Makers of vacuum coating and research equipment need to shut a process chamber off from its turbo or cryo pump, so that the chamber can be vented while the pump keeps running. The product is a pneumatic high vacuum gate valve with a 200 mm bore. It is bolted between the two and stands either fully open or fully shut.

Pressures are nearly equalised before opening, but a mistake may leave a full atmosphere and more across the shut gate, from either side. A loss of compressed air must not open a shut valve. The control system needs a separate electrical signal at each end of travel, and staff need to see the position. The body is baked; the drive stays cooler. Wearing parts in the vacuum must be replaceable with the valve still bolted in the line.

We expect to build 600 a year. The maker is a vacuum equipment firm with its own machining, sheet metal, welding and clean assembly, and regular suppliers of castings, forgings, mouldings, gears, heat treatment, coatings and standard parts.

| Subject | Target or limit |
|---|---|
| Clear opening when open | 200 mm diameter |
| Both ports | ISO 1609 ISO-F 200: 285 mm outside, 12 blind M10 on 260 mm |
| Face to face | 90 mm or less |
| Overall size with drive | 650 x 400 x 240 mm or less |
| Mass | 34 kg or less |
| Pressure inside | 1e-7 mbar to 2 bar absolute |
| Across the shut gate | 1.6 bar, either way |
| Opens against | 30 mbar |
| Air supply | 4 to 7 bar; stays shut at 0 bar |
| Stroke time | 3 s or less |
| Temperature | body 150 °C, drive 80 °C |
| Contacts | 50 V DC, 3 A |
| Service interval | 200,000 cycles |

**Design reasoning**

Heights count from the body's middle plane, lengths from the port axis toward the service opening.

## What the bore and the pressures demand

1. **Travel.** A gate that seals round a 200 mm bore is about 240 mm across. Its centre must move at least 100 + 120 = 220 mm.
2. **Gate load.** On a 228 mm seal circle, 1.6 bar gives 0.16 × π/4 × 228² = 6.5 kN, either way. The 30 mbar at opening gives 122 N.
3. **Body load.** One bar acts on a flat, wide box. It acts outward when the inside is at 2 bar absolute.

## Moving the gate within 650 mm

4. **A swinging lever, not a cylinder in line.** The body alone is 588 mm long over its bolt heads. A cylinder behind it with a 245 mm stroke would bring this to at least 833 mm, and its rod would carry air through the seal. A shaft that only turns needs one rotary O-ring.
5. **Lever geometry.** A 145 mm lever turns 125° and moves the ball guide 245.3 mm. The first 9.5 mm unlock the gate, which then travels 235.8 mm. The shaft stands 86 mm off centre, so the crank sweeps evenly to both sides of the middle. Shut, the lever is 10° short of dead centre, where thrust is greatest.

## Pressing the seal without rubbing it

6. **Spread the pack, don't wedge it.** A wedge gate drags its seal over the seat. A gate held by air pressure opens when air fails. Here a gate and a counter ring are spread by 30 pairs of 7.938 mm silicon nitride balls. The ring bears on the opposite flange, so the seal force passes between the flanges and not through the wheels.
7. **Level lands.** The lower ball of each pair climbs an 8 mm ramp in the gate and ends on a level land. The seal cannot drive it back. The ring's ramps are short and steep, and act as a detent that carries the pack along.
8. **Seal.** A 5.33 mm FKM cord lies in a 3.85 mm dovetail groove, with the gate 0.4 mm off the seat: (5.33 − 4.25)/5.33 = 20% squeeze. Unlocked, the gate lifts 1.9 mm and the cord clears the seat by 0.8 mm, or about 0.6 mm with the play of wheels and pack.
9. **Gate thickness.** At 5.4 mm, 1.6 bar over the 101 mm radius inside the seat gives 1.24 × 0.16 × (101/5.4)² = 69 MPa at the middle, against about 140 for 304 at 150 °C. The 1.9 mm left under the ball tracks' deep ends, and the 0.9 mm between the foremost tracks and the seal groove, must be proved by test.
10. **Tongues lift the gate.** Six tongues of one 1.2 mm spring plate in 301 pull gate and ring together. Their estimated 160 N at lift-off must beat 122 N of pressure and 20 N of gate weight.

## A light box that does not cave in

11. **Embossed sheet.** Flat 4 mm sheet over the 260 mm between the rails would see 0.1 × 260²/(2 × 4²) = 211 MPa, about the proof stress of 304. A raised field with ribs brings the estimate to 123 MPa. Flat sheet at that stress would be 5.2 mm thick and add 2 kg. At 150 °C the proof stress is only about 140 MPa, so the wall's stress must be calculated in full before release. The field also gives the lever its room: it swings 2 mm under the upper wall.
12. **4 mm, not 3 mm.** Thinner sheet would save 1.6 kg, but its estimate is 229 MPa. The mass comes off the ball guide instead, which is aluminium and weighs 1.2 kg, not 3.5.
13. **One way in.** The side rails' upper lips are 2 mm shorter than the lower ones. The 245 mm counter ring passes only between the upper lips, so the pack cannot go in upside down.

## Enough torque at 4 bar

14. **Cylinder.** Closing uses the rod side of an 80 mm bore: 0.4 × π/4 × (80² − 22²) = 1.86 kN, or 48 Nm on the 26 mm pitch radius. Locking needs an estimated 24 Nm, or 29 with a stiff seal. A 63 mm bore gives 28.5 Nm before friction, and fails with a stiff seal.
15. **Rack and pinion.** Module 2 with 26 teeth turns the shaft 125° in 56.7 mm. Bushes guide the rod on both sides of the mesh. Rack and pinion are nitrided 42CrMo4, as they stay on the air side.
16. **Throttles.** A 1 mm hole in each air passage slows the stroke to an estimated 2 s.
17. **Position.** A cam on the shaft presses one microswitch 1.2 mm at each end; a switch trips at 0.7 mm. The cam's top is the pointer.

## Making 600 a year

- **Walls:** pressed 304 sheet. The form is symmetrical, so one tool serves both; it needs sloped flanks and round edges.
- **Port flanges, boss, feedthrough, shaft, studs, bushes:** turned. The flanges have spigots that keep the welds off the seats.
- **Rails and nose bar:** milled. The rails have narrow webs that trap no gas.
- **Bonnet flange, cover, guide, lever:** cut from plate, the guide from aluminium 6061-T6, then milled.
- **Gate and counter ring:** turned; a ball cutter mills the tracks.
- **Spring plate:** laser cut and bent, with slits no narrower than the sheet.
- **Actuator housing:** sand cast A356, bored. It needs 1° of draft and stock on the milled faces.
- **Indicator housing, lid, cam:** moulded PC-ABS with even walls.
- **Bought:** O-rings, balls, bearings, circlips, switches, connector, air fittings and screws.

## Building it from the vacuum outward

1. Weld the body. Machine both seats in one set-up, 23 ± 0.05 mm apart, then the boss and bonnet faces. Clean and leak test.
2. Weld the studs to the gate. Stack balls, guide, balls, counter ring and spring plate; fit the nuts and seal.
3. Put the lever with its crank into the guide and slide both in.
4. Fit the feedthrough with its shaft, then the pinion. Pin the lever through the bonnet at mid-stroke.
5. Bolt on the cover.
6. With the gate locked and the piston on its end cover, lower the actuator over the pinion. This times the rack.
7. Fit the indicator, set each switch at its end of travel and close the lid.

For service, the valve is opened and the locking screw fitted. Then the cover comes off, the clamp screw in the lever's end is loosened, the crank bolt is unscrewed and the pack slides out. For the shaft seal, the indicator, actuator, lever pin and pinion come off too, and the feedthrough lifts out; with its clip off, the shaft is pressed out of it.

## Check against the brief

| Target | Verdict |
|---|---|
| 200 mm opening | Met at full travel. The stop pin, the nearest part, stands 2.8 mm outside the bore. The "open" signal comes 2° earlier, with the pin's tip still 0.8 mm inside; the switch must be set to trip within 1.5° of the end |
| Ports | Met: 285 mm outside, 12 blind M10 on 260 mm, as ISO-F 200 asks |
| Face to face | Met, 80 mm against 90 |
| Overall size | Met, 588 x 350 x 210 mm against 650 x 400 x 240 |
| Mass | Met as drawn, 33.3 kg against 34; the first valves must be weighed, as sheet and castings vary. With a 3.5 kg ball guide of steel it would be 35.6 kg, 1.6 kg over; aluminium saves 3.5 × (1 − 2.7/7.9) = 2.3 kg. Wear in the guide's crank slot and ball holes is to be tested |
| 1e-7 mbar to 2 bar | To be tested for leaks and outgassing; the wall's stress at 150 °C is still to be calculated |
| 1.6 bar across the gate | To be tested: tightness, balls and the gate at its ball tracks. From the seat side the worst balls see 7.8 GPa, and their limit isn't known yet; steel ones would exceed theirs. The gate's middle sees 69 MPa |
| Opens against 30 mbar | To be tested; 160 N against 142 N leaves 18 N for a seal that sticks after baking; if it needs more, the tongues must be stiffer |
| 4 to 7 bar air | Locking at 4 bar to be tested, 48 Nm before friction against 29. Cylinder wall at 7 bar: 0.7 × 80/(2 × 6.5) = 4.3 MPa |
| Shut at 0 bar | The level lands keep the seal load from opening it; only friction holds the guide against weight and shocks, so to be tested |
| Stroke time | To be tested; estimate 2 s |
| 150 °C and 80 °C | To be tested; the vacuum seals are FKM, the air seals NBR. With the wall round it at 150 °C, the boss would pass 0.016 × 5,430 × 70/40 = 152 W into an 80 °C drive, more than still air takes away: a heat balance must show whether the actuator needs an insulating layer |
| Contacts | Not shown: the switches' 5 A at 250 V is for AC. Their maker must state a rating for 50 V DC, or another switch is needed; 3 A DC to be tested |
| 200,000 cycles | To be tested |

Weak spots, of which the first five stay open until release:

- **Balls.** A locked pair carries about 95 N, which would be 3.8 GPa between steel balls. With 1.6 bar from the seat side it carries 95 + 6,530/30 = 313 N. Pressure grows with the cube root of load, so steel balls would see 5.7 GPa, above their usual 4.2 GPa static limit, and take small flats. Silicon nitride is twice as hard, but it cracks instead of denting, so the ball maker must state its limit. Being about 1.5 times as stiff, these balls see 5.7 × 1.5^(2/3) = 7.5 GPa. Their circle lies 5.75 mm off the port axis, so the worst pair carries 12% more and sees 7.8. They cost more and are brittle, and the unhardened tracks will bed in, so balls and tracks must be tested at this load.
- **Aluminium guide.** At 150 °C it outgrows the steel gate by 100 × 6.4e-6 × 130 = 0.08 mm at the outermost balls. Their play in holes and tracks is 0.11 mm, which leaves little; hot cycles must show that the pack runs free.
- **Tongues.** Estimates are 720 MPa at the roots and 920 MPa at the nuts' edges. Their fatigue between 4.3 and 1.7 mm of pull must be worked out, and the life test must prove them.
- **Lever clearance.** Vacuum tilts the boss. The lever's underside is relieved by 1 mm, and an estimated 0.2 mm remains over the counter ring at worst.
- **Crank bolt.** If the pack jams at 7 bar, the bolt's neck depends on its tightened shoulder; this case needs a test.
- **Open without air.** An open gate doesn't lock itself. It can shut on a hand in the port or the bonnet opening, so the manual has the locking screw fitted before anyone reaches in. This M6 x 20 screw goes through the end of the rack's tube into the end of the rod. At 7 bar the drive's 48 × 7/4 = 84 Nm pulls on it with 84/0.026 = 3,230 N, or 3,230/20.1 = 161 MPa, against 450 for A2-70. Otherwise it is kept in a tapped hole on top of the cylinder; if that hole is empty, the valve may be locked open.

design.py (build123d, millimetres) builds the pieces and their assembly, and ends with product, the parts list, where each made piece names the folder of its shop programs. Its other words: bodies: what moves as one, the first standing still; joins: how the copies of a body hold; joints: a tree, each at 0 in the pose drawn; after: joints that move first; stops: copies that meet at the end of a range; loops: pins that close a linkage; couples: gears, screws, belts and cables; followers: pushed along until they touch; order: each copy with the way it comes from, and how far; show: about six seconds of the product at work; stands: false if it is held, hung or bolted down; mounted: what a wall, door or bench holds; along: threaded on before the wire is fixed; bends: pressed aside as the other moves; yearly: how many are made in a year; spec: the ratings, loads, sizes and flows of such a product; harnesses: wires and cables with their ends, holds and runs, cut to length. Part 1 of 2:

FILE: design.py
"""Pneumatic high vacuum gate valve DN 200 ISO-F, shut. Heights count from the body's middle plane, y from the port toward the bonnet."""
from functools import cache
from math import acos, cos, pi, radians, sin, sqrt, tan

from build123d import *


# Port flanges: ISO 1609, ISO-F 200
BORE, FLANGE_D, FACE_Z = 200, 285, 40
RECESS_D, RECESS_DEPTH = 213.2, 4.5
PORT_PCD, PORT_BOLTS = 260, 12
SEAT_Z, SEAT_D = 11.5, 242  # both seats are faced after welding, in one set-up, 23 +-0.05 apart
FLANGE_SPIGOT = 252  # keeps the weld outside the seat and below it

# Body
WIDTH, NOSE_Y, BONNET_Y, WALL_Z = 268, -145, 426, 16
SHEET = 4  # sags 0.7 under vacuum
INNER_Z = WALL_Z - SHEET
FIELD_W, FIELD_Y, FIELD_H, FIELD_R, FIELD_FLANK = 250, 136, 9, 22, 30
RIB_Y, RIB_R, RIB_H = (180, 219), 14, 6
DRIVE_X, DRIVE_Y = 86, 305
DISC_D, DISC_H, DISC_FLANK = 87, 16, 20
BAR_PITCH, BAR_R, BAR_H = 50, 10, 4
CREST_R, ROOT_R = 8, 4
RIM, RIM_WEB = 12, 4
TRACK_H, TRACK_LIP, STOP_PAD = 13.2, 2.4, 30
LIP_KEY = 2  # the counter ring passes only between the shortened upper lips: the pack can't go in upside down
RAIL_L = BONNET_Y - NOSE_Y - RIM_WEB
WELD_GAP = 0.2
BONNET_W, BONNET_H, BONNET_T, BONNET_R = 300, 104, 5.8, 8
BONNET_HOLES = [(x, z) for x in (-138, -46, 46, 138) for z in (-41, 41)]
SEAL_W, SEAL_H, SEAL_R, SEAL_CORD, SEAL_GROOVE, SEAL_DEPTH = 282, 56, 20, 3.53, 4.6, 2.7
BOSS_D, BOSS_Z = 97, 72
BOSS_SPIGOT = 58

# Gate pack
PACK_Z = 0.6  # middle of the ball guide
GUIDE_T, GUIDE_W, GUIDE_NOSE, GUIDE_HOLE = 8.6, 240, -129, 116  # faced on both sides
BALL_D, BALL_HOLE = 7.938, 8.1  # 5/16 inch: it nearly fills its track, and so bears on a line across it
BALL_R, BALL_PLACES = 100, 32  # a pair carries 95 N when locked
TRACK_D, LAND, OVERRUN = 8, 1.5, 1  # level track before and beyond a locked ball
GATE_RAMP, GATE_LIFT = 8, 1.9  # long and shallow: it squeezes the seal
COUNTER_RAMP, COUNTER_LIFT = 2.6, 0.7  # short and steep: the detent that carries the pack along
LOCK = GATE_RAMP + LAND
TRACK_Z = BALL_D - TRACK_D / 2  # from the middle of the pack to a track's centre line
GATE_D, GATE_T = 240, 5.4  # locked, it stays 0.4 off the seat (20% squeeze); pressure from behind lays it on the metal (28%)
GATE_BACK = PACK_Z - GUIDE_T / 2 - GATE_LIFT - 0.1
GATE_FACE = GATE_BACK - GATE_T
RING_BORE, RING_CORD = 221.6, 5.33  # AS568-372, 70 Shore A
RING_R = 114  # middle of the groove
DOVETAIL_W, DOVETAIL_DEPTH, DOVETAIL_ANGLE, DOVETAIL_LIP = 4.3, 3.85, 60, 0.4  # its rounded lips hold the cord
DOVETAIL_ENTRY = 8.5  # lets the cutter in and vents the groove
DOVETAIL_FLOOR = DOVETAIL_W + 2 * DOVETAIL_DEPTH / tan(radians(DOVETAIL_ANGLE))
COUNTER_D, COUNTER_BORE, COUNTER_BACK = 245, 184, PACK_Z + GUIDE_T / 2 + COUNTER_LIFT + 0.1
SPRING_D, SPRING_T = 198, 1.2
SPRING_Z = SEAT_Z - SPRING_T - 0.1
STUD_R, STUD_Z, STUD_THREAD = 83, PACK_Z + GUIDE_T / 2 + 0.2, 3.9
STUD_D, STUD_SINK = 10, 1.5
TONGUE_X, TONGUE_TIP = STUD_R * cos(radians(30)), STUD_R * sin(radians(30))
TONGUE_W, TONGUE_ROOT, SLIT, SLIT_END = 16, -20, 1.2, 2.4
CROSS_SLIT_Y, CROSS_SLIT_L, ARC_SLITS = -29.5, 12, ((88, -8, 14), (95.5, 4, 56))
CURL_R, CURL = 3.5, 150  # the slits curl away from a tongue's root, which keeps its cut edges near 700 MPa
TONGUE_BENDS, TONGUE_R = (-17, 31), 10  # the sprung curve as two bends
TONGUE_PULL = 4.3  # from free to locked, at 68 N/mm in all: 160 N lift the seal, against 122 N of 30 mbar
TONGUE_ROOM_L, TONGUE_ROOM_DEPTH = 20, 0.6  # pressure from behind sinks the tongues 0.5 with the gate
BLOCK_W, BLOCK_FRONT, BLOCK_REAR, STOP_PIN_L = 18, 19, 9, 40
WINDOW_Y = (-STUD_R - BLOCK_FRONT - LOCK, -STUD_R + BLOCK_REAR + OVERRUN)
PIN_HOLE, PIN_DEPTH = 4.98, NOSE_Y + RIM + STOP_PIN_L + STUD_R + BLOCK_FRONT
WHEEL_Y, PAD_Y = (-90, 130), (-112, 152)
AXLE_COLLAR, PEG_L, PAD_GAP = 4, 8, 0.5

# Lever
LEVER_L, LEVER_T, LEVER_Z = 145, 7, 12  # it swings 2 under the upper wall
LEVER_HUB, LEVER_TIP, LEVER_END, LEVER_SQUARE = 40, 24, LEVER_L + 14, 17
RING_ROOM_X, RING_ROOM_L, RING_ROOM_DEPTH, RING_ROOM_R = 32, 65, 1, 5  # clears the counter ring when vacuum tilts the boss
PINCH_X, PINCH_SLIT, PINCH_HOLE = LEVER_L + 8.5, 1, 4.5
SHUT, SWING = 260, 125  # the lever's bearing when shut, 10 degrees short of dead centre
CRANK_X, CRANK_Y = DRIVE_X + LEVER_L * cos(radians(SHUT)), DRIVE_Y + LEVER_L * sin(radians(SHUT))
TRAVEL = DRIVE_Y + LEVER_L * sin(radians(SHUT - SWING)) - CRANK_Y
SLOT_X, ROLLER_D = (DRIVE_X - LEVER_L - 2, CRANK_X + 2), 22
CRANK_D, CRANK_L, CRANK_HEAD, CRANK_FLATS = 14, 16.4, 5, 17  # raceway of an NK 14/16
CRANK_THREAD, CRANK_PITCH = 10, 1

# Shaft, feedthrough and pinion
JOURNAL_D, SHAFT_D, NECK_D = 25, 20, 14
SHAFT_SQUARE, SQUARE_LEAD, TOP_SQUARE = LEVER_SQUARE - 0.04, 0.6, 11
NUT_Z, THREAD_TOP, SQUARE_Z, SHAFT_TOP = 105, 114, 137, 151
BEARING_D, BEARING_W, BEARING_Z = 42, 12, (38, 63)  # 6004
FEED_D, FEED_FLANGE, FEED_FLATS, FEED_PCD = 50, 70, 52, 60
FEED_Z, FEED_SEAL_Z, FEED_TOP = 28, 32.5, 80
MODULE, TEETH, BACKLASH, GEAR_W = 2, 26, 0.1, 20
PITCH_R = MODULE * TEETH / 2
STROKE = PITCH_R * radians(SWING)
PINION_Z = BEARING_Z[1] + BEARING_W
KEY, KEY_L, KEY_DEPTH = 6, 22, 3.5  # DIN 6885
KEY_Z, KEYWAY_R = PINION_Z + 2 + KEY_L / 2, SHAFT_D / 2 + 2.8

# Actuator: x and y count from the shaft
DRUM_D, DRUM_TOP, DRAFT = 98, 121, 1
DRUM_PCD, DRUM_TURN, DRUM_SEAT = 77, 10, 112
GEAR_ROOM_W, GEAR_ROOM_Z = 57, 114
TOP_BUSH_D, TOP_BUSH_L, TOP_PLAY = 18, 6, 0.15
RACK_Y, RACK_Z = 34, 99
CYL_D, COLLAR_D, COLLAR_L, TUBE_D = 93, 96, 14, 40
MOUTH_X, CYL_END, CONE_END, TUBE_END = -175, -68, -56, 114
COVER_D, COVER_X, DIMPLE = 82, MOUTH_X + 8, (10, 2)
CYL_BORE, CYL_LEAD, FLOOR_X = 80, 0.7, -81
COVER_T, COVER_RIM = 9.5, 2  # its seal lies on the smaller spigot, and passes clear of the circlip's groove
PISTON_X, PISTON_L, PISTON_BOSS = COVER_X + COVER_T, 17, 4
SPANNER_PIN = (5, 5)  # diameter and depth of the holes by which the piston is screwed on
ROD_D, ROD_PLAY, ROD_THREAD = 22, 0.06, 16
ROD_X, ROD_END = PISTON_X + PISTON_L, 42
RACK_FLAT = -74.5  # the flat runs from here to the end, where it vents the tube
MESH_X = -PITCH_R * radians((SHUT - 90) % (360 / TEETH))
RACK_GAPS = [MESH_X + k * pi * MODULE for k in range(-11, 3)]
BUSH_D, BUSH_X, BUSH_END = 32, ROD_X + STROKE, -45
TAIL_D, TAIL_WAY, TAIL_L, TAIL_END = 25, 25.5, 14, 43  # only the seat itself is tight
ROD_BUSH_FIT, BUSH_FIT = 0.065, 0.05  # pressing closes the rod bush's bore by half of its fit, the thin bushes' by all
TUBE_BORE, TUBE_FLOOR = 23, 101
AIR_X, AIR_Y = (-121, -103), 56
PAD_X, PAD_REACH, PAD_H = (-132, -92), 64, 18
SPOT_D, SPOT_DEPTH = 17, 1.5
GALLERY_X, GALLERY_REACH, GALLERY_Y = (-165, -75), 59, 52
CROSS_X = (PISTON_X + 3.5, FLOOR_X - 3)
THROTTLE_D, THROTTLE_L = 1, 4  # slows a stroke to about 2 s
# Locking screw: through the tube's end into the rod it holds the valve open; otherwise it is kept in the cylinder's floor
HOLD_TAP, HOLD_SPOT, HOLD_SINK = (6, 5, 21, 23), 11, 3
HOLD_PARK = (FLOOR_X + 7, RACK_Y, RACK_Z + CYL_D / 2 - 2)

# Position indicator: heights count from the top of the drum
BOX_R, BOX_W, BOX_STEP, BOX_END = 50, 110, 12, 78
NOTCH_W, NOTCH_DEPTH = 36, 7
BOX_H, BOX_WALL, LID_T, LID_EDGE = 32, 2.5, 3, 1
SOCKET_X, SOCKET_Z, SOCKET_D = 55, 17, 18
KNOB_R, SCALE_R = 14, (16, 30)
CAM_R, CAM_FOOT = 15.5, BOX_WALL + 0.2
LOBE_R, LOBE_W, LOBE_H, LOBE_FLANK = 36, 8, 9.5, 30  # trips 2 degrees before each end: the balls on their lands, or the gate out of the bore
PRESS, OVERTRAVEL = 1.2, 1.1  # a switch trips at 0.7 of its 2.3 of travel
SWITCH_X, SWITCH_Z, SWITCH_T, SWITCH_TURN = LOBE_R + OVERTRAVEL, 6, 6.5, 20
SWITCH_SET, NUT_WAY_W, NUT_WAY_L, NUT_WAY_H = 1.5, 4.3, 18, 4  # a switch is set so far each way in its slots

# Grooves for O-rings of 3 mm cord: width, root diameters, places
SEAL_SLOT, SHAFT_SEAL_D, FEED_SEAL_D = 4, 29.8, 45.3
COVER_SEAL_D, PISTON_SEAL_D, ROD_SEAL_D = 75.2, 74.8, 27.1
COVER_SEAL_Z, PISTON_SEAL_Z, ROD_SEAL_Z = 5.8, 7.8, 5
# DIN 472 grooves, the guide band's groove and thread reliefs: root diameter, middle, width
BEARING_CLIP, COVER_CLIP = (44.5, PINION_Z + 1.85 / 2, 1.85), (85.5, COVER_X - 2.65 / 2, 2.65)
BAND_GROOVE = (76.9, 12.6, 2.5)
CRANK_RELIEF, SHAFT_RELIEF, ROD_RELIEF = (8.4, 0.75, 1.5), (13.6, NUT_Z - 1.5, 3), (9.4, ROD_X - 1.5, 3)
# Tapped holes: thread, core drill, depth of the thread, depth of the drill
PORT_TAP = (10, 8.5, 15, 19)
AIR_TAP = (9.73, 8.8, 7.5, 10.5)  # G1/8, ISO 228
DRUM_TAP, FEED_TAP, BOX_TAP, PLUG_TAP = (8, 6.8, 13, 17), (5, 4.2, 10, 13), (3, 2.5, 6, 7.5), (5, 4.2, 8.5)

UP, DOWN = (Align.CENTER, Align.CENTER, Align.MIN), (Align.CENTER, Align.CENTER, Align.MAX)


def circle_of(radius, count, start=0):
    return [(radius * cos(radians(start + k * 360 / count)), radius * sin(radians(start + k * 360 / count))) for k in range(count)]


PORT_HOLES = circle_of(PORT_PCD / 2, PORT_BOLTS, 180 / PORT_BOLTS)
STUDS = circle_of(STUD_R, 6, -90)
BALLS = [(x, y - LOCK / 2 - OVERRUN) for x, y in circle_of(BALL_R, BALL_PLACES) if abs(x) > BLOCK_W / 2]
BALL_PAIRS = len(BALLS)
DRUM_SCREWS = circle_of(DRUM_PCD / 2, 2, DRUM_TURN)
FEED_SCREWS = circle_of(FEED_PCD / 2, 2, DRUM_TURN + 90)
AIR_PORTS = [(x, RACK_Y + AIR_Y) for x in AIR_X]
BOX_SCREWS = [(x, y) for x in (-31, 31) for y in (-31, 31)]
LID_SCREWS = [(-19, 39.5), (47, -33)]
SWITCH_HOLES = [(SWITCH_X + 7.5, y) for y in (-4.75, 4.75)]
SWITCH_PLACES = [Location((0, 0, SWITCH_Z), side * SWITCH_TURN) for side in (-1, 1)]
SWITCH_PADS = [place * Pos(SWITCH_HOLES[0][0], 0, -SWITCH_Z) for place in SWITCH_PLACES]
PEGS = [Location((side * GUIDE_W / 2, y, 0), (0, side * 90, 0)) for ys in (WHEEL_Y, PAD_Y) for side in (-1, 1) for y in ys]
VENTS = [(side * (GUIDE_W / 2 - PEG_L - 2), y) for side in (-1, 1) for y in sorted(WHEEL_Y + PAD_Y)]
STOP_HOLE = Location((0, GUIDE_NOSE, 0), (90, 0, 0))
PIN_SEAT = Location((0, -BLOCK_FRONT, 0), (90, 0, 0))
PINCH = Location((PINCH_X, -LEVER_TIP / 2, LEVER_T / 2), (90, 0, 0))
ALONG_RACK = Location((0, RACK_Y, RACK_Z), (0, 90, 0))
PLUGS = [Location((x, RACK_Y + GALLERY_Y, RACK_Z), (0, turn, 0)) for x, turn in zip(GALLERY_X, (-90, 90))] + \
        [Location((x, RACK_Y + GALLERY_REACH, RACK_Z), (-90, 0, 0)) for x in CROSS_X]
AIR_DEPTHS = [abs(end - port) for end, port in zip(GALLERY_X, AIR_X)] + [GALLERY_REACH - CYL_BORE / 2 - THROTTLE_L] * 2
THROTTLES = [place * Pos(0, 0, -AIR_DEPTHS[-1]) for place in PLUGS[2:]]
SPANNER_HOLES = [Location((0, y, PISTON_BOSS), (180, 0, 0)) for y in (-25, 25)]
SOCKET_PLACE = Location((SOCKET_X, BOX_W / 2 - (BOX_H - SOCKET_Z) * tan(radians(DRAFT)), SOCKET_Z), (-90 - DRAFT, 0, 0))
SOCKET_PINS = circle_of(4.5, 6, 30)
KNOCKOUTS = [Location((BOX_END, side * (BOX_W + NOTCH_W) / 4, SOCKET_Z), (0, 90, 0)) for side in (-1, 1)]


def turned(*points):
    """A profile of (radius, z), revolved about z."""
    with BuildPart(mode=Mode.PRIVATE) as part:
        with BuildSketch(Plane.XZ):
            with BuildLine():
                Polyline(*points, close=True)
            make_face()
        revolve()
    return part.part


def drilled(d, depth, angle=140):
    """A hole from z = 0 down, with the drill's point."""
    return turned((0, 0), (d / 2, 0), (d / 2, -depth), (0, -depth - d / 2 / tan(radians(angle / 2))))


def tapped(d, core, thread, depth, angle=140):
    return drilled(core, depth, angle) + turned((0, 0), (d / 2, 0), (d / 2, -thread), (0, -thread))


def groove(r, root_d, z, width):
    """Profile points of a square groove about z, rising."""
    return [(r, z - width / 2), (root_d / 2, z - width / 2), (root_d / 2, z + width / 2), (r, z + width / 2)]


def centre_hole(z):
    return [(3 * tan(radians(30)), z), (0, z - 3)]


def creases(part, above):
    """The edges that are still sharp."""
    faces = [(face, face.edges()) for face in part.faces()]
    normals = {edge: [face.normal_at(edge @ 0.5) for face, own in faces if edge in own] for edge in part.edges() if (edge @ 0.5).Z > above + 0.01}
    return [edge for edge, pair in normals.items() if pair[0].dot(pair[-1]) < 0.999]


# ---- Body

@cache
def wall_form(inset):
    """The embossed face of a wall as a solid: its outside at inset 0, its inside at SHEET."""
    crest, root, low, end = CREST_R - inset, ROOT_R + inset, -6, BONNET_Y + 60

    def spread(flank):
        return -low * tan(radians(flank)) - inset / cos(radians(flank))

    with BuildPart(mode=Mode.PRIVATE) as disc:
        with BuildSketch(Plane.XY.offset(low)):
            Circle(DISC_D / 2 + spread(DISC_FLANK))
        extrude(amount=DISC_H - inset - low, taper=DISC_FLANK)
        fillet(disc.edges().sort_by(Axis.Z)[-1], crest)
    with BuildPart(mode=Mode.PRIVATE) as form:
        with BuildSketch(Plane.YZ) as ribs:
            with Locations((0, FIELD_H - inset)):
                Rectangle(end + 20, 30, align=(Align.MIN, Align.MAX))
            with Locations([(y, FIELD_H + RIB_H - RIB_R) for y in RIB_Y]):
                Circle(RIB_R - inset)
            fillet(ribs.vertices().filter_by_position(Axis.X, FIELD_Y, end), root)
        extrude(amount=WIDTH / 2, both=True)
        grow = spread(FIELD_FLANK)
        with BuildSketch(Plane.XY.offset(low)), Locations((0, (FIELD_Y + end) / 2)):
            RectangleRounded(FIELD_W + 2 * grow, end - FIELD_Y + 2 * grow, FIELD_R + grow)
        extrude(amount=25, taper=FIELD_FLANK, mode=Mode.INTERSECT)
        fillet(creases(form.part, low), crest)
        with Locations((0, DRIVE_Y, FIELD_H + BAR_H - BAR_R)), GridLocations(0, BAR_PITCH, 1, 2):
            Cylinder(BAR_R - inset, 2 * DRIVE_X - 20, rotation=(0, 90, 0))
        split(bisect_by=Plane.XY.offset(low))
        fillet([edge for edge in creases(form.part, low) if edge.length > DRIVE_X], root)
        with Locations((0, DRIVE_Y)), PolarLocations(DRIVE_X, 2):
            add(disc.part)
        fillet(creases(form.part, low), root)
        with Locations((0, (NOSE_Y + end) / 2, -inset)):
            Box(WIDTH + 80, end - NOSE_Y + 60, 20, align=DOWN)
        fillet(form.faces().filter_by(Plane.XY).sort_by(Axis.Z)[1].inner_wires()[0].edges(), root)
    return form.part


@cache
def make_lower_wall():
    with BuildPart(mode=Mode.PRIVATE) as wall:
        add(wall_form(0))
        add(wall_form(SHEET), mode=Mode.SUBTRACT)
        with Locations((0, (NOSE_Y + BONNET_Y) / 2)):
            Box(WIDTH, BONNET_Y - NOSE_Y, 4 * DISC_H, mode=Mode.INTERSECT)
        Hole(FLANGE_SPIGOT / 2 + WELD_GAP)
    return wall.part


def make_upper_wall():
    with BuildPart() as wall:
        add(make_lower_wall())
        with Locations((DRIVE_X, DRIVE_Y)):
            Hole(BOSS_SPIGOT / 2 + WELD_GAP)
    return wall.part


def make_side_rail():
    """A narrow side with the wheel track. Only its web touches the walls, so that no gas is trapped."""
    with BuildPart() as rail:
        with BuildSketch(Plane.XZ):
            Rectangle(RIM_WEB, 2 * INNER_Z, align=(Align.MIN, Align.CENTER))
            with Locations((RIM_WEB, PACK_Z)):
                Rectangle(RIM - RIM_WEB, TRACK_H + 2 * TRACK_LIP, align=(Align.MIN, Align.CENTER))
                Rectangle(RIM, TRACK_H, align=(Align.MIN, Align.CENTER), mode=Mode.SUBTRACT)
            with Locations((RIM - LIP_KEY, PACK_Z)):
                Rectangle(RIM, INNER_Z, align=Align.MIN, mode=Mode.SUBTRACT)
        extrude(amount=RAIL_L / 2, both=True)
    return rail.part


def make_nose_bar():
    with BuildPart() as bar:
        with BuildSketch():
            Rectangle(WIDTH, RIM_WEB, align=(Align.CENTER, Align.MIN))
            Rectangle(STOP_PAD, RIM, align=(Align.CENTER, Align.MIN))
        extrude(amount=INNER_Z, both=True)
    return bar.part


def make_port_flange(stock=0):
    """Its inner face is the seat on one side of the valve and backs the counter ring on the other."""
    r, bore = FLANGE_D / 2, BORE / 2
    with BuildPart() as flange:
        add(turned((bore + 1 + stock, SEAT_Z - stock), (SEAT_D / 2, SEAT_Z - stock), (SEAT_D / 2, INNER_Z), (FLANGE_SPIGOT / 2, INNER_Z), (FLANGE_SPIGOT / 2, WALL_Z),
                   (r - 9, WALL_Z), (r, WALL_Z + 9), (r, FACE_Z - 1), (r - 1, FACE_Z),
                   (RECESS_D / 2, FACE_Z), (RECESS_D / 2, FACE_Z - RECESS_DEPTH), (bore, FACE_Z - RECESS_DEPTH), (bore, SEAT_Z + 1)))
        with Locations((0, 0, FACE_Z)), Locations(PORT_HOLES):
            add(tapped(*PORT_TAP), mode=Mode.SUBTRACT)
    return flange.part


def make_boss(stock=0):
    """Its bore and top are finished after welding, square to the seats."""
    r, bore, foot = BOSS_D / 2, FEED_D / 2 - stock, WALL_Z + DISC_H
    with BuildPart() as boss:
        add(turned((bore, foot - SHEET), (BOSS_SPIGOT / 2, foot - SHEET), (BOSS_SPIGOT / 2, foot), (r - 2, foot), (r, foot + 2),
                   (r, BOSS_Z - 0.5), (r - 0.5 - stock, BOSS_Z + stock), (FEED_D / 2 + (2.4 + stock) / 3, BOSS_Z + stock), (bore, BOSS_Z - 2.4 - 3 * stock)))
        with Locations((0, 0, BOSS_Z + stock)):
            with Locations(DRUM_SCREWS):
                add(tapped(*DRUM_TAP), mode=Mode.SUBTRACT)
            with Locations(FEED_SCREWS):
                add(tapped(*FEED_TAP), mode=Mode.SUBTRACT)
    return boss.part


def bonnet_plate():
    with BuildPart(mode=Mode.PRIVATE) as plate:
        with BuildSketch():
            RectangleRounded(BONNET_W, BONNET_H, BONNET_R)
            with Locations(BONNET_HOLES):
                Circle(4.5, mode=Mode.SUBTRACT)
        extrude(amount=BONNET_T)
    return plate.part


def make_bonnet_flange():
    with BuildPart() as flange:
        add(bonnet_plate())
        with BuildSketch() as mouth:
            Rectangle(WIDTH - 2 * RIM_WEB, 2 * INNER_Z)
            with Locations(Location((0, INNER_Z), 0), Location((0, -INNER_Z), 180)):
                Trapezoid(FIELD_W - 2 * SHEET * tan(radians(FIELD_FLANK)), FIELD_H, 90 - FIELD_FLANK, align=(Align.CENTER, Align.MIN))
            fillet([v for v in mouth.vertices() if abs(v.Y) > INNER_Z + 1], CREST_R - SHEET)
        extrude(amount=BONNET_T, mode=Mode.SUBTRACT)
    return flange.part


def make_bonnet_cover():
    with BuildPart() as cover:
        add(bonnet_plate())
        with BuildSketch(Plane.XY.offset(BONNET_T)):
            RectangleRounded(SEAL_W + SEAL_GROOVE, SEAL_H + SEAL_GROOVE, SEAL_R + SEAL_GROOVE / 2)
            RectangleRounded(SEAL_W - SEAL_GROOVE, SEAL_H - SEAL_GROOVE, SEAL_R - SEAL_GROOVE / 2, mode=Mode.SUBTRACT)
        extrude(amount=-SEAL_DEPTH, mode=Mode.SUBTRACT)
    return cover.part


# ---- Gate pack

def ramp_radius(ramp, lift):
    return (ramp ** 2 + lift ** 2) / (2 * lift)


def ball_track(ramp, lift):
    """What a ball cutter leaves below its centre line: a level land under the locked ball, then an arc down to the deep end."""
    with BuildPart(mode=Mode.PRIVATE) as track:
        with BuildLine(Plane.YZ):
            land = Line((-OVERRUN, 0), (LOCK - ramp, 0))
            TangentArc(land @ 1, (LOCK, -lift), tangent=land % 1)
        with BuildSketch(Plane((0, 0, 0), x_dir=(0, 0, 1), z_dir=(0, 1, 0))):
            Circle(TRACK_D / 2)
        sweep()
        for end in track.faces().filter_by(GeomType.PLANE):
            with Locations(Plane(end.center(), x_dir=end.normal_at().cross(Vector(1, 0, 0)), z_dir=(1, 0, 0))):
                Sphere(TRACK_D / 2, arc_size3=180, align=None)
    return track.part


def make_gate():
    mouth, floor = DOVETAIL_W / 2, DOVETAIL_FLOOR / 2
    with BuildPart() as gate:
        add(turned((0, GATE_FACE), (RING_R - mouth, GATE_FACE), (RING_R - floor, GATE_FACE + DOVETAIL_DEPTH), (RING_R + floor, GATE_FACE + DOVETAIL_DEPTH),
                   (RING_R + mouth, GATE_FACE), (GATE_D / 2, GATE_FACE), (GATE_D / 2, GATE_BACK), (0, GATE_BACK)))
        fillet(gate.edges().group_by(Axis.Z)[0].sort_by(SortBy.RADIUS)[:2], DOVETAIL_LIP)
        with Locations((0, RING_R, GATE_FACE)):
            Cylinder(DOVETAIL_ENTRY / 2, DOVETAIL_DEPTH, align=UP, mode=Mode.SUBTRACT)
        with Locations((0, 0, PACK_Z - TRACK_Z)), Locations(BALLS):
            add(ball_track(GATE_RAMP, GATE_LIFT), mode=Mode.SUBTRACT)
        with Locations((0, 0, GATE_BACK)), Locations(STUDS):
            Hole(STUD_D / 2, STUD_SINK)
    return gate.part


def make_stud():
    """Its thread runs out within the tongue's eye, which it centres."""
    r, top = STUD_D / 2 - 0.05, STUD_Z + STUD_THREAD
    return turned((0, GATE_BACK - STUD_SINK), (r, GATE_BACK - STUD_SINK), (r, STUD_Z), (2.5, STUD_Z), (2.5, top - 0.4), (2.1, top), (0, top))


def make_counter_ring():
    seat = SPRING_D / 2 + 0.15
    with BuildPart() as ring:
        add(turned((COUNTER_BORE / 2, COUNTER_BACK), (COUNTER_D / 2, COUNTER_BACK), (COUNTER_D / 2, SEAT_Z), (seat, SEAT_Z), (seat, SPRING_Z), (COUNTER_BORE / 2, SPRING_Z)))
        with Locations(BALLS), Locations(Location((0, 0, PACK_Z + TRACK_Z), (0, 180, 0))):
            add(ball_track(COUNTER_RAMP, COUNTER_LIFT), mode=Mode.SUBTRACT)
    return ring.part


def tongue_outline(tip):
    """One tongue in plan, from its root to the eye at y = tip."""
    with BuildSketch(mode=Mode.PRIVATE) as tongue:
        with Locations((TONGUE_X, tip)):
            Rectangle(TONGUE_W, tip - TONGUE_ROOT, align=(Align.CENTER, Align.MAX))
            Circle(TONGUE_W / 2)
            Circle(2.6, mode=Mode.SUBTRACT)
    return tongue.sketch


def spring_disc():
    """The spring plate without its tongues."""
    with BuildSketch(mode=Mode.PRIVATE) as curls:
        with Locations(((TONGUE_W + SLIT) / 2 + CURL_R, 0)):
            SlotArc(Edge.make_circle(CURL_R, start_angle=180, end_angle=180 + CURL), SLIT)
        mirror(about=Plane.YZ)
    with BuildSketch(mode=Mode.PRIVATE) as disc:
        Circle(SPRING_D / 2)
        with PolarLocations(0, 6):
            with Locations((TONGUE_X, TONGUE_TIP)):
                Rectangle(TONGUE_W + 2 * SLIT, TONGUE_TIP - TONGUE_ROOT, align=(Align.CENTER, Align.MAX), mode=Mode.SUBTRACT)
                Circle(TONGUE_W / 2 + 1.5, mode=Mode.SUBTRACT)
            with Locations((TONGUE_X, TONGUE_ROOT)):
                add(curls.sketch, mode=Mode.SUBTRACT)
            with Locations((TONGUE_X, CROSS_SLIT_Y)):
                SlotOverall(CROSS_SLIT_L, SLIT, mode=Mode.SUBTRACT)
            for radius, start, end in ARC_SLITS:
                arc = Edge.make_circle(radius, start_angle=start, end_angle=end)
                SlotArc(arc, SLIT, mode=Mode.SUBTRACT)
                with Locations(arc @ 0, arc @ 1):
                    Circle(SLIT_END / 2, mode=Mode.SUBTRACT)
    return disc.sketch


def make_spring_plate():
    """Six tongues, pulled down to the studs, draw gate and counter ring together."""
    drop = STUD_Z - SPRING_Z
    with BuildPart(mode=Mode.PRIVATE) as tongue:
        with BuildSketch(Plane.YZ):
            with BuildLine():
                FilletPolyline([(y, z + SPRING_T / 2) for y, z in ((TONGUE_ROOT, 0), (TONGUE_BENDS[0], 0), (TONGUE_BENDS[1], drop), (STUD_R, drop))],
                               radius=TONGUE_R + SPRING_T / 2)
                offset(amount=SPRING_T / 2)
            make_face()
        extrude(amount=STUD_R)
        extrude(tongue_outline(TONGUE_TIP), amount=10, both=True, mode=Mode.INTERSECT)
    with BuildPart() as plate:
        extrude(spring_disc(), amount=SPRING_T)
        with PolarLocations(0, 6):
            add(tongue.part)
    return plate.part


def guide_openings(stock=0):
    """The crank's cross slot and the stop block's window, less the stock that is left for milling."""
    with BuildSketch(mode=Mode.PRIVATE) as openings:
        with Locations((sum(SLOT_X) / 2, CRANK_Y)):
            SlotCenterToCenter(SLOT_X[1] - SLOT_X[0], ROLLER_D + 0.1 - 2 * stock)
        with Locations((0, sum(WINDOW_Y) / 2)):
            RectangleRounded(BLOCK_W + 0.2 - 2 * stock, WINDOW_Y[1] - WINDOW_Y[0] - 2 * stock, 3.5 - stock)
    return openings.sketch


def guide_outline(stock=0):
    with BuildSketch(mode=Mode.PRIVATE) as guide:
        with Locations((0, GUIDE_NOSE)):
            RectangleRounded(GUIDE_W, CRANK_Y + 22 - GUIDE_NOSE, 10, align=(Align.CENTER, Align.MIN))
        Circle(GUIDE_HOLE / 2, mode=Mode.SUBTRACT)
        with Locations((0, 122)):
            SlotOverall(190, 30, mode=Mode.SUBTRACT)
        with Locations([(x, y - LOCK / 2) for x, y in STUDS[1:]]):
            SlotCenterToCenter(LOCK, STUD_D + 6, rotation=90, mode=Mode.SUBTRACT)
        add(guide_openings(stock), mode=Mode.SUBTRACT)
    return guide.sketch


def tongue_rooms():
    """Recesses in the guide under the tongues' ends, which keep the gate's load off the wheels."""
    with BuildSketch(mode=Mode.PRIVATE) as rooms, PolarLocations(0, len(STUDS)), Locations((TONGUE_X, TONGUE_TIP - TONGUE_ROOM_L / 2)):
        SlotCenterToCenter(TONGUE_ROOM_L, TONGUE_W + 2 * OVERRUN, rotation=90)
    return rooms.sketch


def make_ball_guide():
    with BuildPart() as guide:
        extrude(guide_outline(), amount=GUIDE_T / 2, both=True)
        extrude(Pos(0, 0, GUIDE_T / 2) * tongue_rooms(), amount=-TONGUE_ROOM_DEPTH, mode=Mode.SUBTRACT)
        with Locations(BALLS):
            Hole(BALL_HOLE / 2)
        with Locations(PEGS):
            add(drilled(5, PEG_L + 3), mode=Mode.SUBTRACT)
        with Locations(VENTS):
            Hole(1)
        with Locations(STOP_HOLE):
            add(drilled(5.2, WINDOW_Y[0] - GUIDE_NOSE), mode=Mode.SUBTRACT)
    return guide.part


def make_stop_block():
    """Holds the gate over the port while the guide runs on and locks it."""
    with BuildPart() as block:
        with BuildSketch(), Locations((0, -BLOCK_FRONT)):
            RectangleRounded(BLOCK_W, BLOCK_FRONT + BLOCK_REAR, 4, align=(Align.CENTER, Align.MIN))
        extrude(amount=GUIDE_T / 2, both=True)
        with Locations(Location((0, 0, -GUIDE_T / 2), (180, 0, 0))):
            CounterSinkHole(STUD_D / 2, STUD_D / 2 + 2, counter_sink_angle=90)  # room for the stud's weld
        with Locations(PIN_SEAT):
            add(drilled(PIN_HOLE, PIN_DEPTH), mode=Mode.SUBTRACT)
            add(drilled(2, BLOCK_FRONT), mode=Mode.SUBTRACT)  # vent
    return block.part


def make_axle():
    """It ends so near the rail that its wheel can't come off."""
    top = AXLE_COLLAR + 5
    return turned((0, -PEG_L), (2.2, -PEG_L), (2.515, 0.8 - PEG_L), (2.515, 0), (3.5, 0), (3.5, AXLE_COLLAR), (2.503, AXLE_COLLAR), (2.503, top - 0.5), (2.2, top), (0, top))


def make_glide_pad():
    """The rail keeps it in its hole if baking eases the fit."""
    top = WIDTH / 2 - RIM_WEB - GUIDE_W / 2 - PAD_GAP
    return turned((0, -PEG_L), (2.2, -PEG_L), (2.54, 0.8 - PEG_L), (2.54, 0), (4.5, 0), (4.5, top - 1), (3.5, top), (0, top))


# ---- Lever, shaft and feedthrough

def lever_outline():
    with BuildSketch(mode=Mode.PRIVATE) as lever:
        with BuildLine():
            CenterArc((0, 0), LEVER_HUB / 2, 90, 180)
            mirror(Polyline((0, LEVER_HUB / 2), (LEVER_HUB / 4, LEVER_HUB / 2), (LEVER_L, LEVER_TIP / 2), (LEVER_END, LEVER_TIP / 2), (LEVER_END, 0)), Plane.XZ)
        make_face()
        fillet([v for v in lever.vertices() if v.X > PINCH_X and abs(v.Y) > 1], 2)
    return lever.sketch


def make_lever():
    """A screw across its slit end locks the crank bolt's thread. With the valve open, its socket faces the bonnet."""
    with BuildPart() as lever:
        extrude(lever_outline(), amount=LEVER_T, dir=(0, 0, 1))
        with BuildSketch(Plane.XZ), Locations((RING_ROOM_X, RING_ROOM_DEPTH)):
            RectangleRounded(RING_ROOM_L, 3 * RING_ROOM_R, RING_ROOM_R, align=(Align.MIN, Align.MAX))
        extrude(amount=LEVER_HUB, both=True, mode=Mode.SUBTRACT)
        Box(LEVER_SQUARE, LEVER_SQUARE, LEVER_T, align=UP, mode=Mode.SUBTRACT)
        with Locations((LEVER_L, 0)):
            Hole(CRANK_THREAD / 2)
            Box(LEVER_TIP, PINCH_SLIT, LEVER_T, align=(Align.MIN, Align.CENTER, Align.MIN), mode=Mode.SUBTRACT)
        with Locations(PINCH):
            CounterBoreHole(2, PINCH_HOLE / 2, LEVER_TIP / 2)
        with Locations(Location((0, 0, LEVER_T / 2), (90, 0, 0))):
            Hole(1.5)
    return lever.part


def make_crank_bolt():
    """With the valve open, a spanner reaches its head from the bonnet. Unscrewed, it drops clear of the lever and comes out with the pack."""
    r, tip, top = (CRANK_D - 0.03) / 2, CRANK_THREAD / 2, LEVER_T
    with BuildPart() as bolt:
        add(turned((0, -CRANK_L - CRANK_HEAD), (9.6, -CRANK_L - CRANK_HEAD), (9.6, -CRANK_L), (r, -CRANK_L), (r, 0),
                   *groove(tip, *CRANK_RELIEF)[1:], (tip, top - 0.6), (tip - 0.6, top), (0, top)))
        with BuildSketch():
            RegularPolygon(CRANK_FLATS / 2, 6, major_radius=False)
        extrude(amount=2 * CRANK_L, both=True, mode=Mode.INTERSECT)
    return bolt.part


def sleeve(bore, d, length, edge=0.4):
    return turned((bore / 2, 0), (d / 2 - edge, 0), (d / 2, edge), (d / 2, length - edge), (d / 2 - edge, length), (bore / 2, length))


def make_shaft():
    r, big, neck = SHAFT_D / 2, JOURNAL_D / 2, NECK_D / 2
    with BuildPart() as shaft:
        add(turned((0, LEVER_Z), (big - 0.7, LEVER_Z), (big - 0.7, LEVER_Z + LEVER_T), (big, LEVER_Z + LEVER_T + 2), (big, BEARING_Z[0]), (r, BEARING_Z[0]),
                   (r, NUT_Z - 3.5), (r - 0.5, NUT_Z - 3), *groove(8, *SHAFT_RELIEF)[1:], (8, THREAD_TOP - 1),
                   (neck, THREAD_TOP), (neck, SHAFT_TOP - 1), (neck - 1, SHAFT_TOP), *centre_hole(SHAFT_TOP)))
        for flats, z0, z1 in ((SHAFT_SQUARE, LEVER_Z, LEVER_Z + LEVER_T), (TOP_SQUARE, SQUARE_Z, SHAFT_TOP)):
            with BuildSketch(Plane.XY.offset(z0)):
                Circle(JOURNAL_D)
                Rectangle(flats, flats, mode=Mode.SUBTRACT)
            extrude(amount=z1 - z0, mode=Mode.SUBTRACT)
        with Locations((r - KEY_DEPTH, 0, KEY_Z)):
            add(make_key(), mode=Mode.SUBTRACT)
        with Locations(Location((0, 0, LEVER_Z + LEVER_T / 2), (90, 0, 0))):
            Hole(1.5)
        with BuildSketch(Plane.XY.offset(LEVER_Z)):
            Rectangle(SHAFT_SQUARE - 2 * SQUARE_LEAD, SHAFT_SQUARE - 2 * SQUARE_LEAD)
        extrude(amount=SHAFT_TOP, taper=-45, mode=Mode.INTERSECT)
    return shaft.part


def make_spacer():
    return sleeve(SHAFT_D + 0.1, JOURNAL_D, BEARING_Z[1] - BEARING_Z[0] - BEARING_W)


def make_outer_spacer():
    """As long as the inner one: it presses the lower bearing home by its outer ring."""
    return sleeve(BEARING_D - 6, BEARING_D - 0.2, BEARING_Z[1] - BEARING_Z[0] - BEARING_W)


def make_feedthrough():
    r, flange, bore, seat = FEED_D / 2 - 0.03, FEED_FLANGE / 2 - 0.03, JOURNAL_D / 2 + 0.1, BEARING_D / 2 - 0.006  # seat M7
    with BuildPart() as feed:
        add(turned((bore, FEED_Z), (r - 0.5, FEED_Z), (r, FEED_Z + 1), *groove(r, FEED_SEAL_D, FEED_SEAL_Z, SEAL_SLOT), (r, BOSS_Z), (flange, BOSS_Z),
                   (flange, FEED_TOP - 1), (flange - 1, FEED_TOP), (seat + 0.5, FEED_TOP), (seat, FEED_TOP - 1), *groove(seat, *BEARING_CLIP)[::-1],
                   (seat, BEARING_Z[0]), (18, BEARING_Z[0]), (18, BEARING_Z[0] - 1), (bore, BEARING_Z[0] - 1), *groove(bore, SHAFT_SEAL_D, FEED_SEAL_Z, SEAL_SLOT)[::-1]))
        Box(FEED_FLATS, FEED_FLANGE, FEED_TOP, rotation=(0, 0, DRUM_TURN), align=UP, mode=Mode.INTERSECT)
        with Locations((0, 0, FEED_TOP)), Locations(FEED_SCREWS):
            Hole(2.75, FEED_TOP - BOSS_Z)
    return feed.part


def make_pinion():
    base, root, tip = PITCH_R * cos(radians(20)), PITCH_R - 1.25 * MODULE, PITCH_R + MODULE

    def flank(r, side):
        involute = [tan(a) - a for a in (radians(20), acos(min(1, base / r)))]
        half = (pi * MODULE / 2 - BACKLASH) / (2 * PITCH_R) + involute[0] - involute[1]
        return r * cos(half), side * r * sin(half)

    with BuildSketch(mode=Mode.PRIVATE) as tooth:
        with BuildLine():
            for side in (-1, 1):
                Spline([flank(base + (tip - base) * (k / 5) ** 2, side) for k in range(6)])
            RadiusArc(flank(tip, 1), flank(tip, -1), tip)
            Polyline(flank(base, 1), flank(root - 1, 1), flank(root - 1, -1), flank(base, -1))
        make_face()
    with BuildPart() as pinion:
        with BuildSketch(Plane.XY.offset(RACK_Z)):
            Circle(root)
            with PolarLocations(0, TEETH):
                add(tooth.sketch)
        extrude(amount=GEAR_W / 2, both=True)
        nose = JOURNAL_D / 2  # bears on the inner ring; the keyway cuts right through it
        add(turned((0, PINION_Z), (nose, PINION_Z), (nose, PINION_Z + 3), (18, PINION_Z + 3), (18, RACK_Z), (0, RACK_Z)))
        with Locations((0, 0, RACK_Z + GEAR_W / 2)):
            CounterBoreHole(SHAFT_D / 2, 18, RACK_Z + GEAR_W / 2 - NUT_Z)
        Box(KEYWAY_R, KEY, SHAFT_TOP, align=(Align.MIN, Align.CENTER, Align.MIN), mode=Mode.SUBTRACT)
    return pinion.part


# ---- Actuator: round pieces lie along their z, which is the housing's x


def housing_casting(stock=0):
    """Drum, cylinder, rack tube and air pad, parted at the rack's height; stock lies on the three faces that are milled."""
    with BuildPart(mode=Mode.PRIVATE) as barrel:
        add(turned((0, MOUTH_X), (CYL_D / 2, MOUTH_X), (CYL_D / 2, CYL_END), (TUBE_D / 2, CONE_END), (TUBE_D / 2, TUBE_END - 9),
                   (TUBE_D / 2 - 5, TUBE_END - 0.4), (0, TUBE_END)))
        fillet(barrel.edges().filter_by(GeomType.CIRCLE).filter_by_position(Axis.Z, CYL_END, CONE_END), 6)
    with BuildPart(mode=Mode.PRIVATE) as casting:
        for height in (DRUM_TOP + 10 - RACK_Z, BOSS_Z - stock - RACK_Z):
            with BuildSketch(Plane.XY.offset(RACK_Z)):
                Circle(DRUM_D / 2)
            extrude(amount=height, taper=DRAFT)
        add(ALONG_RACK * barrel.part)
        fillet(casting.edges(Select.NEW), 3)
        with BuildSketch(Plane.XY.offset(RACK_Z)) as pad:
            for (x0, x1), reach in ((GALLERY_X, GALLERY_REACH), (PAD_X, PAD_REACH)):
                with Locations((x0, RACK_Y)):
                    Rectangle(x1 - x0, reach, align=Align.MIN)
            fillet(pad.vertices(), 2)
        extrude(amount=PAD_H / 2, both=True, taper=DRAFT)
        fillet(casting.edges(Select.NEW), 2)
        add(ALONG_RACK * turned((0, MOUTH_X - stock), (COLLAR_D / 2, MOUTH_X - stock), (COLLAR_D / 2, MOUTH_X + COLLAR_L), (0, MOUTH_X + COLLAR_L + COLLAR_D / 2)))
        with Locations((0, 0, DRUM_TOP + stock)):
            Cylinder(BOSS_D / 2 + 5, 20, align=UP, mode=Mode.SUBTRACT)
    return casting.part


def gear_room():
    """Its round ends centre on the feedthrough; its flat sides leave wall round the two screws."""
    with BuildSketch(mode=Mode.PRIVATE) as room:
        Circle(FEED_FLANGE / 2)
        Rectangle(GEAR_ROOM_W, DRUM_D, rotation=DRUM_TURN, mode=Mode.INTERSECT)
        fillet(room.vertices(), 9)
    return room.sketch


def drum_notches():
    with BuildSketch(mode=Mode.PRIVATE) as notches, PolarLocations(DRUM_PCD / 2 + 5, 2, DRUM_TURN):
        SlotCenterToCenter(10, 15)
    return notches.sketch


def make_actuator_housing():
    seat, bore, step = COVER_D / 2, CYL_BORE / 2, COVER_X + COVER_RIM
    with BuildPart() as housing:
        add(housing_casting())
        add(ALONG_RACK * turned((0, MOUTH_X), (seat + 1, MOUTH_X), (seat, MOUTH_X + 1.7), *groove(seat, *COVER_CLIP), (seat, step),
                                (bore + CYL_LEAD, step), (bore, step + 1.2), (bore, FLOOR_X), (BUSH_D / 2, FLOOR_X), (BUSH_D / 2, BUSH_END), (TAIL_WAY / 2, BUSH_END),
                                (TAIL_WAY / 2, TAIL_END - TAIL_L), (TAIL_D / 2, TAIL_END - TAIL_L), (TAIL_D / 2, TAIL_END), (0, TAIL_END)), mode=Mode.SUBTRACT)
        add(ALONG_RACK * Rot(180, 0, 0) * drilled(TUBE_BORE, TUBE_FLOOR), mode=Mode.SUBTRACT)
        extrude(gear_room(), amount=GEAR_ROOM_Z, dir=(0, 0, 1), mode=Mode.SUBTRACT)
        Hole(TOP_BUSH_D / 2, DRUM_TOP)
        with Locations(DRUM_SCREWS):
            Hole(4.25, DRUM_TOP)
        extrude(Pos(0, 0, DRUM_SEAT) * drum_notches(), amount=DRUM_TOP - DRUM_SEAT, mode=Mode.SUBTRACT)
        with Locations((0, 0, DRUM_TOP)), Locations(BOX_SCREWS):
            add(tapped(*BOX_TAP), mode=Mode.SUBTRACT)
        with Locations((0, 0, RACK_Z + PAD_H / 2 - SPOT_DEPTH)), Locations(AIR_PORTS):
            Cylinder(SPOT_D / 2, 5, align=UP, mode=Mode.SUBTRACT)
            add(tapped(*AIR_TAP), mode=Mode.SUBTRACT)
        for place, depth in zip(PLUGS, AIR_DEPTHS):
            add(place * tapped(*PLUG_TAP, depth, 118), mode=Mode.SUBTRACT)  # air galleries
        with Locations(THROTTLES):
            Hole(THROTTLE_D / 2, THROTTLE_L + 1)
        with Locations(ALONG_RACK * Pos(0, 0, TUBE_END)):
            CounterBoreHole(3.3, HOLD_SPOT / 2, HOLD_SINK, TUBE_END - TUBE_FLOOR)
        with Locations(HOLD_PARK):
            Cylinder(HOLD_SPOT / 2, 5, align=UP, mode=Mode.SUBTRACT)
            add(tapped(*HOLD_TAP), mode=Mode.SUBTRACT)
    return housing.part


def make_end_cover():
    rim, r = COVER_D / 2 - 0.05, CYL_BORE / 2 - 0.05
    with BuildPart() as cover:
        add(turned((0, 0), (rim, 0), (rim, COVER_RIM), (r, COVER_RIM), *groove(r, COVER_SEAL_D, COVER_SEAL_Z, SEAL_SLOT), (r, COVER_T), (0, COVER_T)))
        add(Rot(180, 0, 0) * drilled(*DIMPLE), mode=Mode.SUBTRACT)
    return cover.part


def make_piston():
    """Only its seal and its guide band touch the bore."""
    r = CYL_BORE / 2 - 0.25
    with BuildPart() as piston:
        add(turned((6, 0), (18, 0), (18, PISTON_BOSS), (r - 0.5, PISTON_BOSS), (r, PISTON_BOSS + 0.5), *groove(r, PISTON_SEAL_D, PISTON_SEAL_Z, SEAL_SLOT),
                   *groove(r, *BAND_GROOVE), (r, PISTON_L - 2), (r - 2, PISTON_L), (6, PISTON_L)))
        with Locations(SPANNER_HOLES):
            add(drilled(*SPANNER_PIN, 118), mode=Mode.SUBTRACT)
    return piston.part


def make_rack_rod():
    r, tip, pitch = (ROD_D - ROD_PLAY) / 2, ROD_X - ROD_THREAD, PITCH_R - RACK_Y
    with BuildPart() as rod:
        add(turned((0, tip), (5, tip), (6, tip + 1), *groove(6, *ROD_RELIEF)[:3], (r - 0.6, ROD_X), (r, ROD_X + 2), (r, ROD_END - 1), (r - 1, ROD_END), *centre_hole(ROD_END)))
        with BuildSketch(Plane.YZ):
            with Locations((pitch - MODULE, RACK_FLAT)):
                Rectangle(5, ROD_END - RACK_FLAT, align=(Align.MAX, Align.MIN))
            with Locations([Location((pitch - MODULE, z), -90) for z in RACK_GAPS]):
                Trapezoid(pi * MODULE / 2 + BACKLASH + 2 * MODULE * tan(radians(20)), 2.25 * MODULE, 70, align=(Align.CENTER, Align.MIN))
        extrude(amount=ROD_D, both=True, mode=Mode.SUBTRACT)
        with Locations((0, 0, ROD_END)):
            add(tapped(*HOLD_TAP), mode=Mode.SUBTRACT)  # for the locking screw
    return rod.part


def make_rod_bush():
    """Pressed in with sealant. It guides and seals the rod; its end stops the piston when the valve is open."""
    r, bore, length = (BUSH_D + ROD_BUSH_FIT) / 2, (ROD_D + ROD_BUSH_FIT / 2) / 2, BUSH_END - BUSH_X
    return turned((bore, 0), (r, 0), (r, length - 1.5), (r - 0.5, length), (bore, length), *groove(bore, ROD_SEAL_D, ROD_SEAL_Z, SEAL_SLOT)[::-1])


def make_tail_bush():
    return sleeve(ROD_D + BUSH_FIT, TAIL_D + BUSH_FIT, TAIL_L, 0.7)


def make_top_bush():
    """Props the shaft above the pinion when the drive stalls."""
    return sleeve(NECK_D + TOP_PLAY + BUSH_FIT, TOP_BUSH_D + BUSH_FIT, TOP_BUSH_L)


# ---- Position indicator


def box_outline(inset=0):
    with BuildSketch(mode=Mode.PRIVATE) as box:
        with BuildLine():
            side = Polyline((0, BOX_R), (BOX_STEP - 4, BOX_R), (BOX_STEP + 1, BOX_W / 2), (BOX_END, BOX_W / 2), (BOX_END, NOTCH_W / 2 + 2),
                            (BOX_END - NOTCH_DEPTH, NOTCH_W / 2 - 2), (BOX_END - NOTCH_DEPTH, 0))
            mirror(side, Plane.XZ)
            CenterArc((0, 0), BOX_R, 90, 180)
        make_face()
        fillet([v for v in box.vertices() if v.X > 1 and abs(v.Y) > 1], 4)
        if inset:
            offset(amount=-inset)
    return box.sketch


def pin(d, z0, z1, draft=0.5):
    """A round feature of a moulding: d across at z0, narrowing toward z1."""
    return turned((0, z0), (d / 2, z0), (d / 2 - abs(z1 - z0) * tan(radians(draft)), z1), (0, z1))


def box_solid(inset=0):
    with BuildPart(mode=Mode.PRIVATE) as solid:
        extrude(Pos(0, 0, BOX_H) * Rot(180, 0, 0) * box_outline(inset), amount=BOX_H - inset, dir=(0, 0, -1), taper=DRAFT)
        fillet(solid.edges().group_by(Axis.Z)[0], 0.8 if inset else 1.5)
    return solid.part


def socket_hole():
    return SOCKET_PLACE * pin(SOCKET_D + 0.7, 1, -BOX_WALL - 0.1, 3)


def nut_ways():
    """Under each switch: a channel that keeps two nuts from turning, and the slots for their screws."""
    with BuildPart(mode=Mode.PRIVATE) as ways:
        with BuildSketch(*SWITCH_PADS):
            RectangleRounded(NUT_WAY_W, NUT_WAY_L, 0.6)
        extrude(amount=NUT_WAY_H, taper=DRAFT)
        with BuildSketch(*SWITCH_PADS), Locations([(0, y) for _, y in SWITCH_HOLES]):
            SlotCenterToCenter(2 * SWITCH_SET, 2.4, rotation=90)
        extrude(amount=SWITCH_Z, taper=DRAFT)
    return ways.part


def make_indicator_housing():
    with BuildPart() as box:
        add(box_solid())
        add(box_solid(BOX_WALL), mode=Mode.SUBTRACT)
        add(pin(20, BOX_WALL, 0, 2), mode=Mode.SUBTRACT)
        with Locations(BOX_SCREWS):
            add(pin(8.6, BOX_WALL, BOX_H))
            add(pin(4, 0, BOX_H), mode=Mode.SUBTRACT)
        with Locations(LID_SCREWS):
            add(pin(8, BOX_WALL, BOX_H))
            add(pin(2.3, BOX_H, BOX_H - 10), mode=Mode.SUBTRACT)
            add(pin(4, 0, BOX_H - 12), mode=Mode.SUBTRACT)
        with BuildSketch(*SWITCH_PADS):
            RectangleRounded(NUT_WAY_W + 4.5, NUT_WAY_L + 4, 2)
        extrude(amount=SWITCH_Z, taper=DRAFT)
        add(nut_ways(), mode=Mode.SUBTRACT)
        add(socket_hole(), mode=Mode.SUBTRACT)
        with Locations(KNOCKOUTS):
            add(turned((8.3, 0), (9.7, 0), (9.25, -0.9), (8.75, -0.9)), mode=Mode.SUBTRACT)
    return box.part


def make_indicator_lid():
    with BuildPart() as lid:
        extrude(box_outline(), amount=LID_T, dir=(0, 0, 1))
        chamfer(lid.edges().group_by(Axis.Z)[-1], LID_EDGE)
        Hole(KNOB_R + 0.3)
        with Locations((0, 0, LID_T)):
            with Locations(BOX_SCREWS):
                CounterSinkHole(1.7, 3.36, counter_sink_angle=90)
            with Locations(LID_SCREWS):
                CounterBoreHole(1.6, 3, 1.5)
        with BuildSketch(Plane.XY.offset(LID_T)):  # the scale's field, and two rings beside it
            Circle(SCALE_R[1])
            Circle(SCALE_R[0], mode=Mode.SUBTRACT)
            split(bisect_by=Plane.YZ, keep=Keep.BOTTOM)
            with Locations((35, 0)):
                for r in (19, 10):
                    Circle(r)
                    Circle(r - 1, mode=Mode.SUBTRACT)
                Circle(2)
        extrude(amount=-0.4, mode=Mode.SUBTRACT)
        with BuildSketch(Plane.XY.offset(LID_T)), PolarLocations(SCALE_R[0] + 6, 9, 180 - SWING / 2, SWING, endpoint=True):
            Rectangle(8, 1)
        extrude(amount=-0.8, mode=Mode.SUBTRACT)
    return lid.part

def lobes(wall=0):
    """Two arms, each ending in a short flank and a level crest; with wall, the hollows under them."""
    crest = LOBE_R + (SWITCH_Z + SWITCH_T / 2 - CAM_FOOT) * tan(radians(DRAFT))
    with BuildPart(mode=Mode.PRIVATE) as arms:
        with BuildSketch(Location((0, 0, CAM_FOOT), -SWING / 2 - SWITCH_TURN)):
            with Locations((KNOB_R, 0)):
                Rectangle(LOBE_R, LOBE_W, align=(Align.MIN, Align.CENTER))
            Circle(crest, mode=Mode.INTERSECT)
            with Locations(Location((crest, 0), LOBE_FLANK)):
                Rectangle(LOBE_W, 2 * LOBE_W, align=(Align.MIN, Align.CENTER), mode=Mode.SUBTRACT)
            if wall:
                offset(amount=-wall)
        extrude(amount=LOBE_H - wall, taper=DRAFT)
        mirror(about=Plane.XZ)
    return arms.part


def make_cam():
    """Drawn at mid-stroke, pointer toward -x; it lies between the housing's floor and the lid."""
    foot, socket, top = CAM_FOOT, SHAFT_TOP - DRUM_TOP - 9, BOX_H + LID_T
    with BuildPart() as cam:
        add(pin(2 * CAM_R, foot, BOX_H - 0.2, DRAFT))
        add(pin(2 * KNOB_R, BOX_H - 0.2, top, DRAFT))
        add(lobes())
        add(lobes(2), mode=Mode.SUBTRACT)
        add(pin(2 * CAM_R - 5, foot, top - 2.5, 2), mode=Mode.SUBTRACT)
        add(pin(19.5, top - 2.5, socket, DRAFT))
        with BuildSketch(Plane.XY.offset(socket)):
            Rectangle(TOP_SQUARE + 0.2, TOP_SQUARE + 0.2, rotation=SHUT - SWING / 2)  # closes on the square's top
        extrude(amount=top - socket - 2.5, taper=0.55, mode=Mode.SUBTRACT)
        with BuildSketch(Plane.XY.offset(top)), Locations((-KNOB_R / 2, 0)):
            SlotOverall(KNOB_R - 1, 2)
        extrude(amount=1.5, taper=5)
    return cam.part
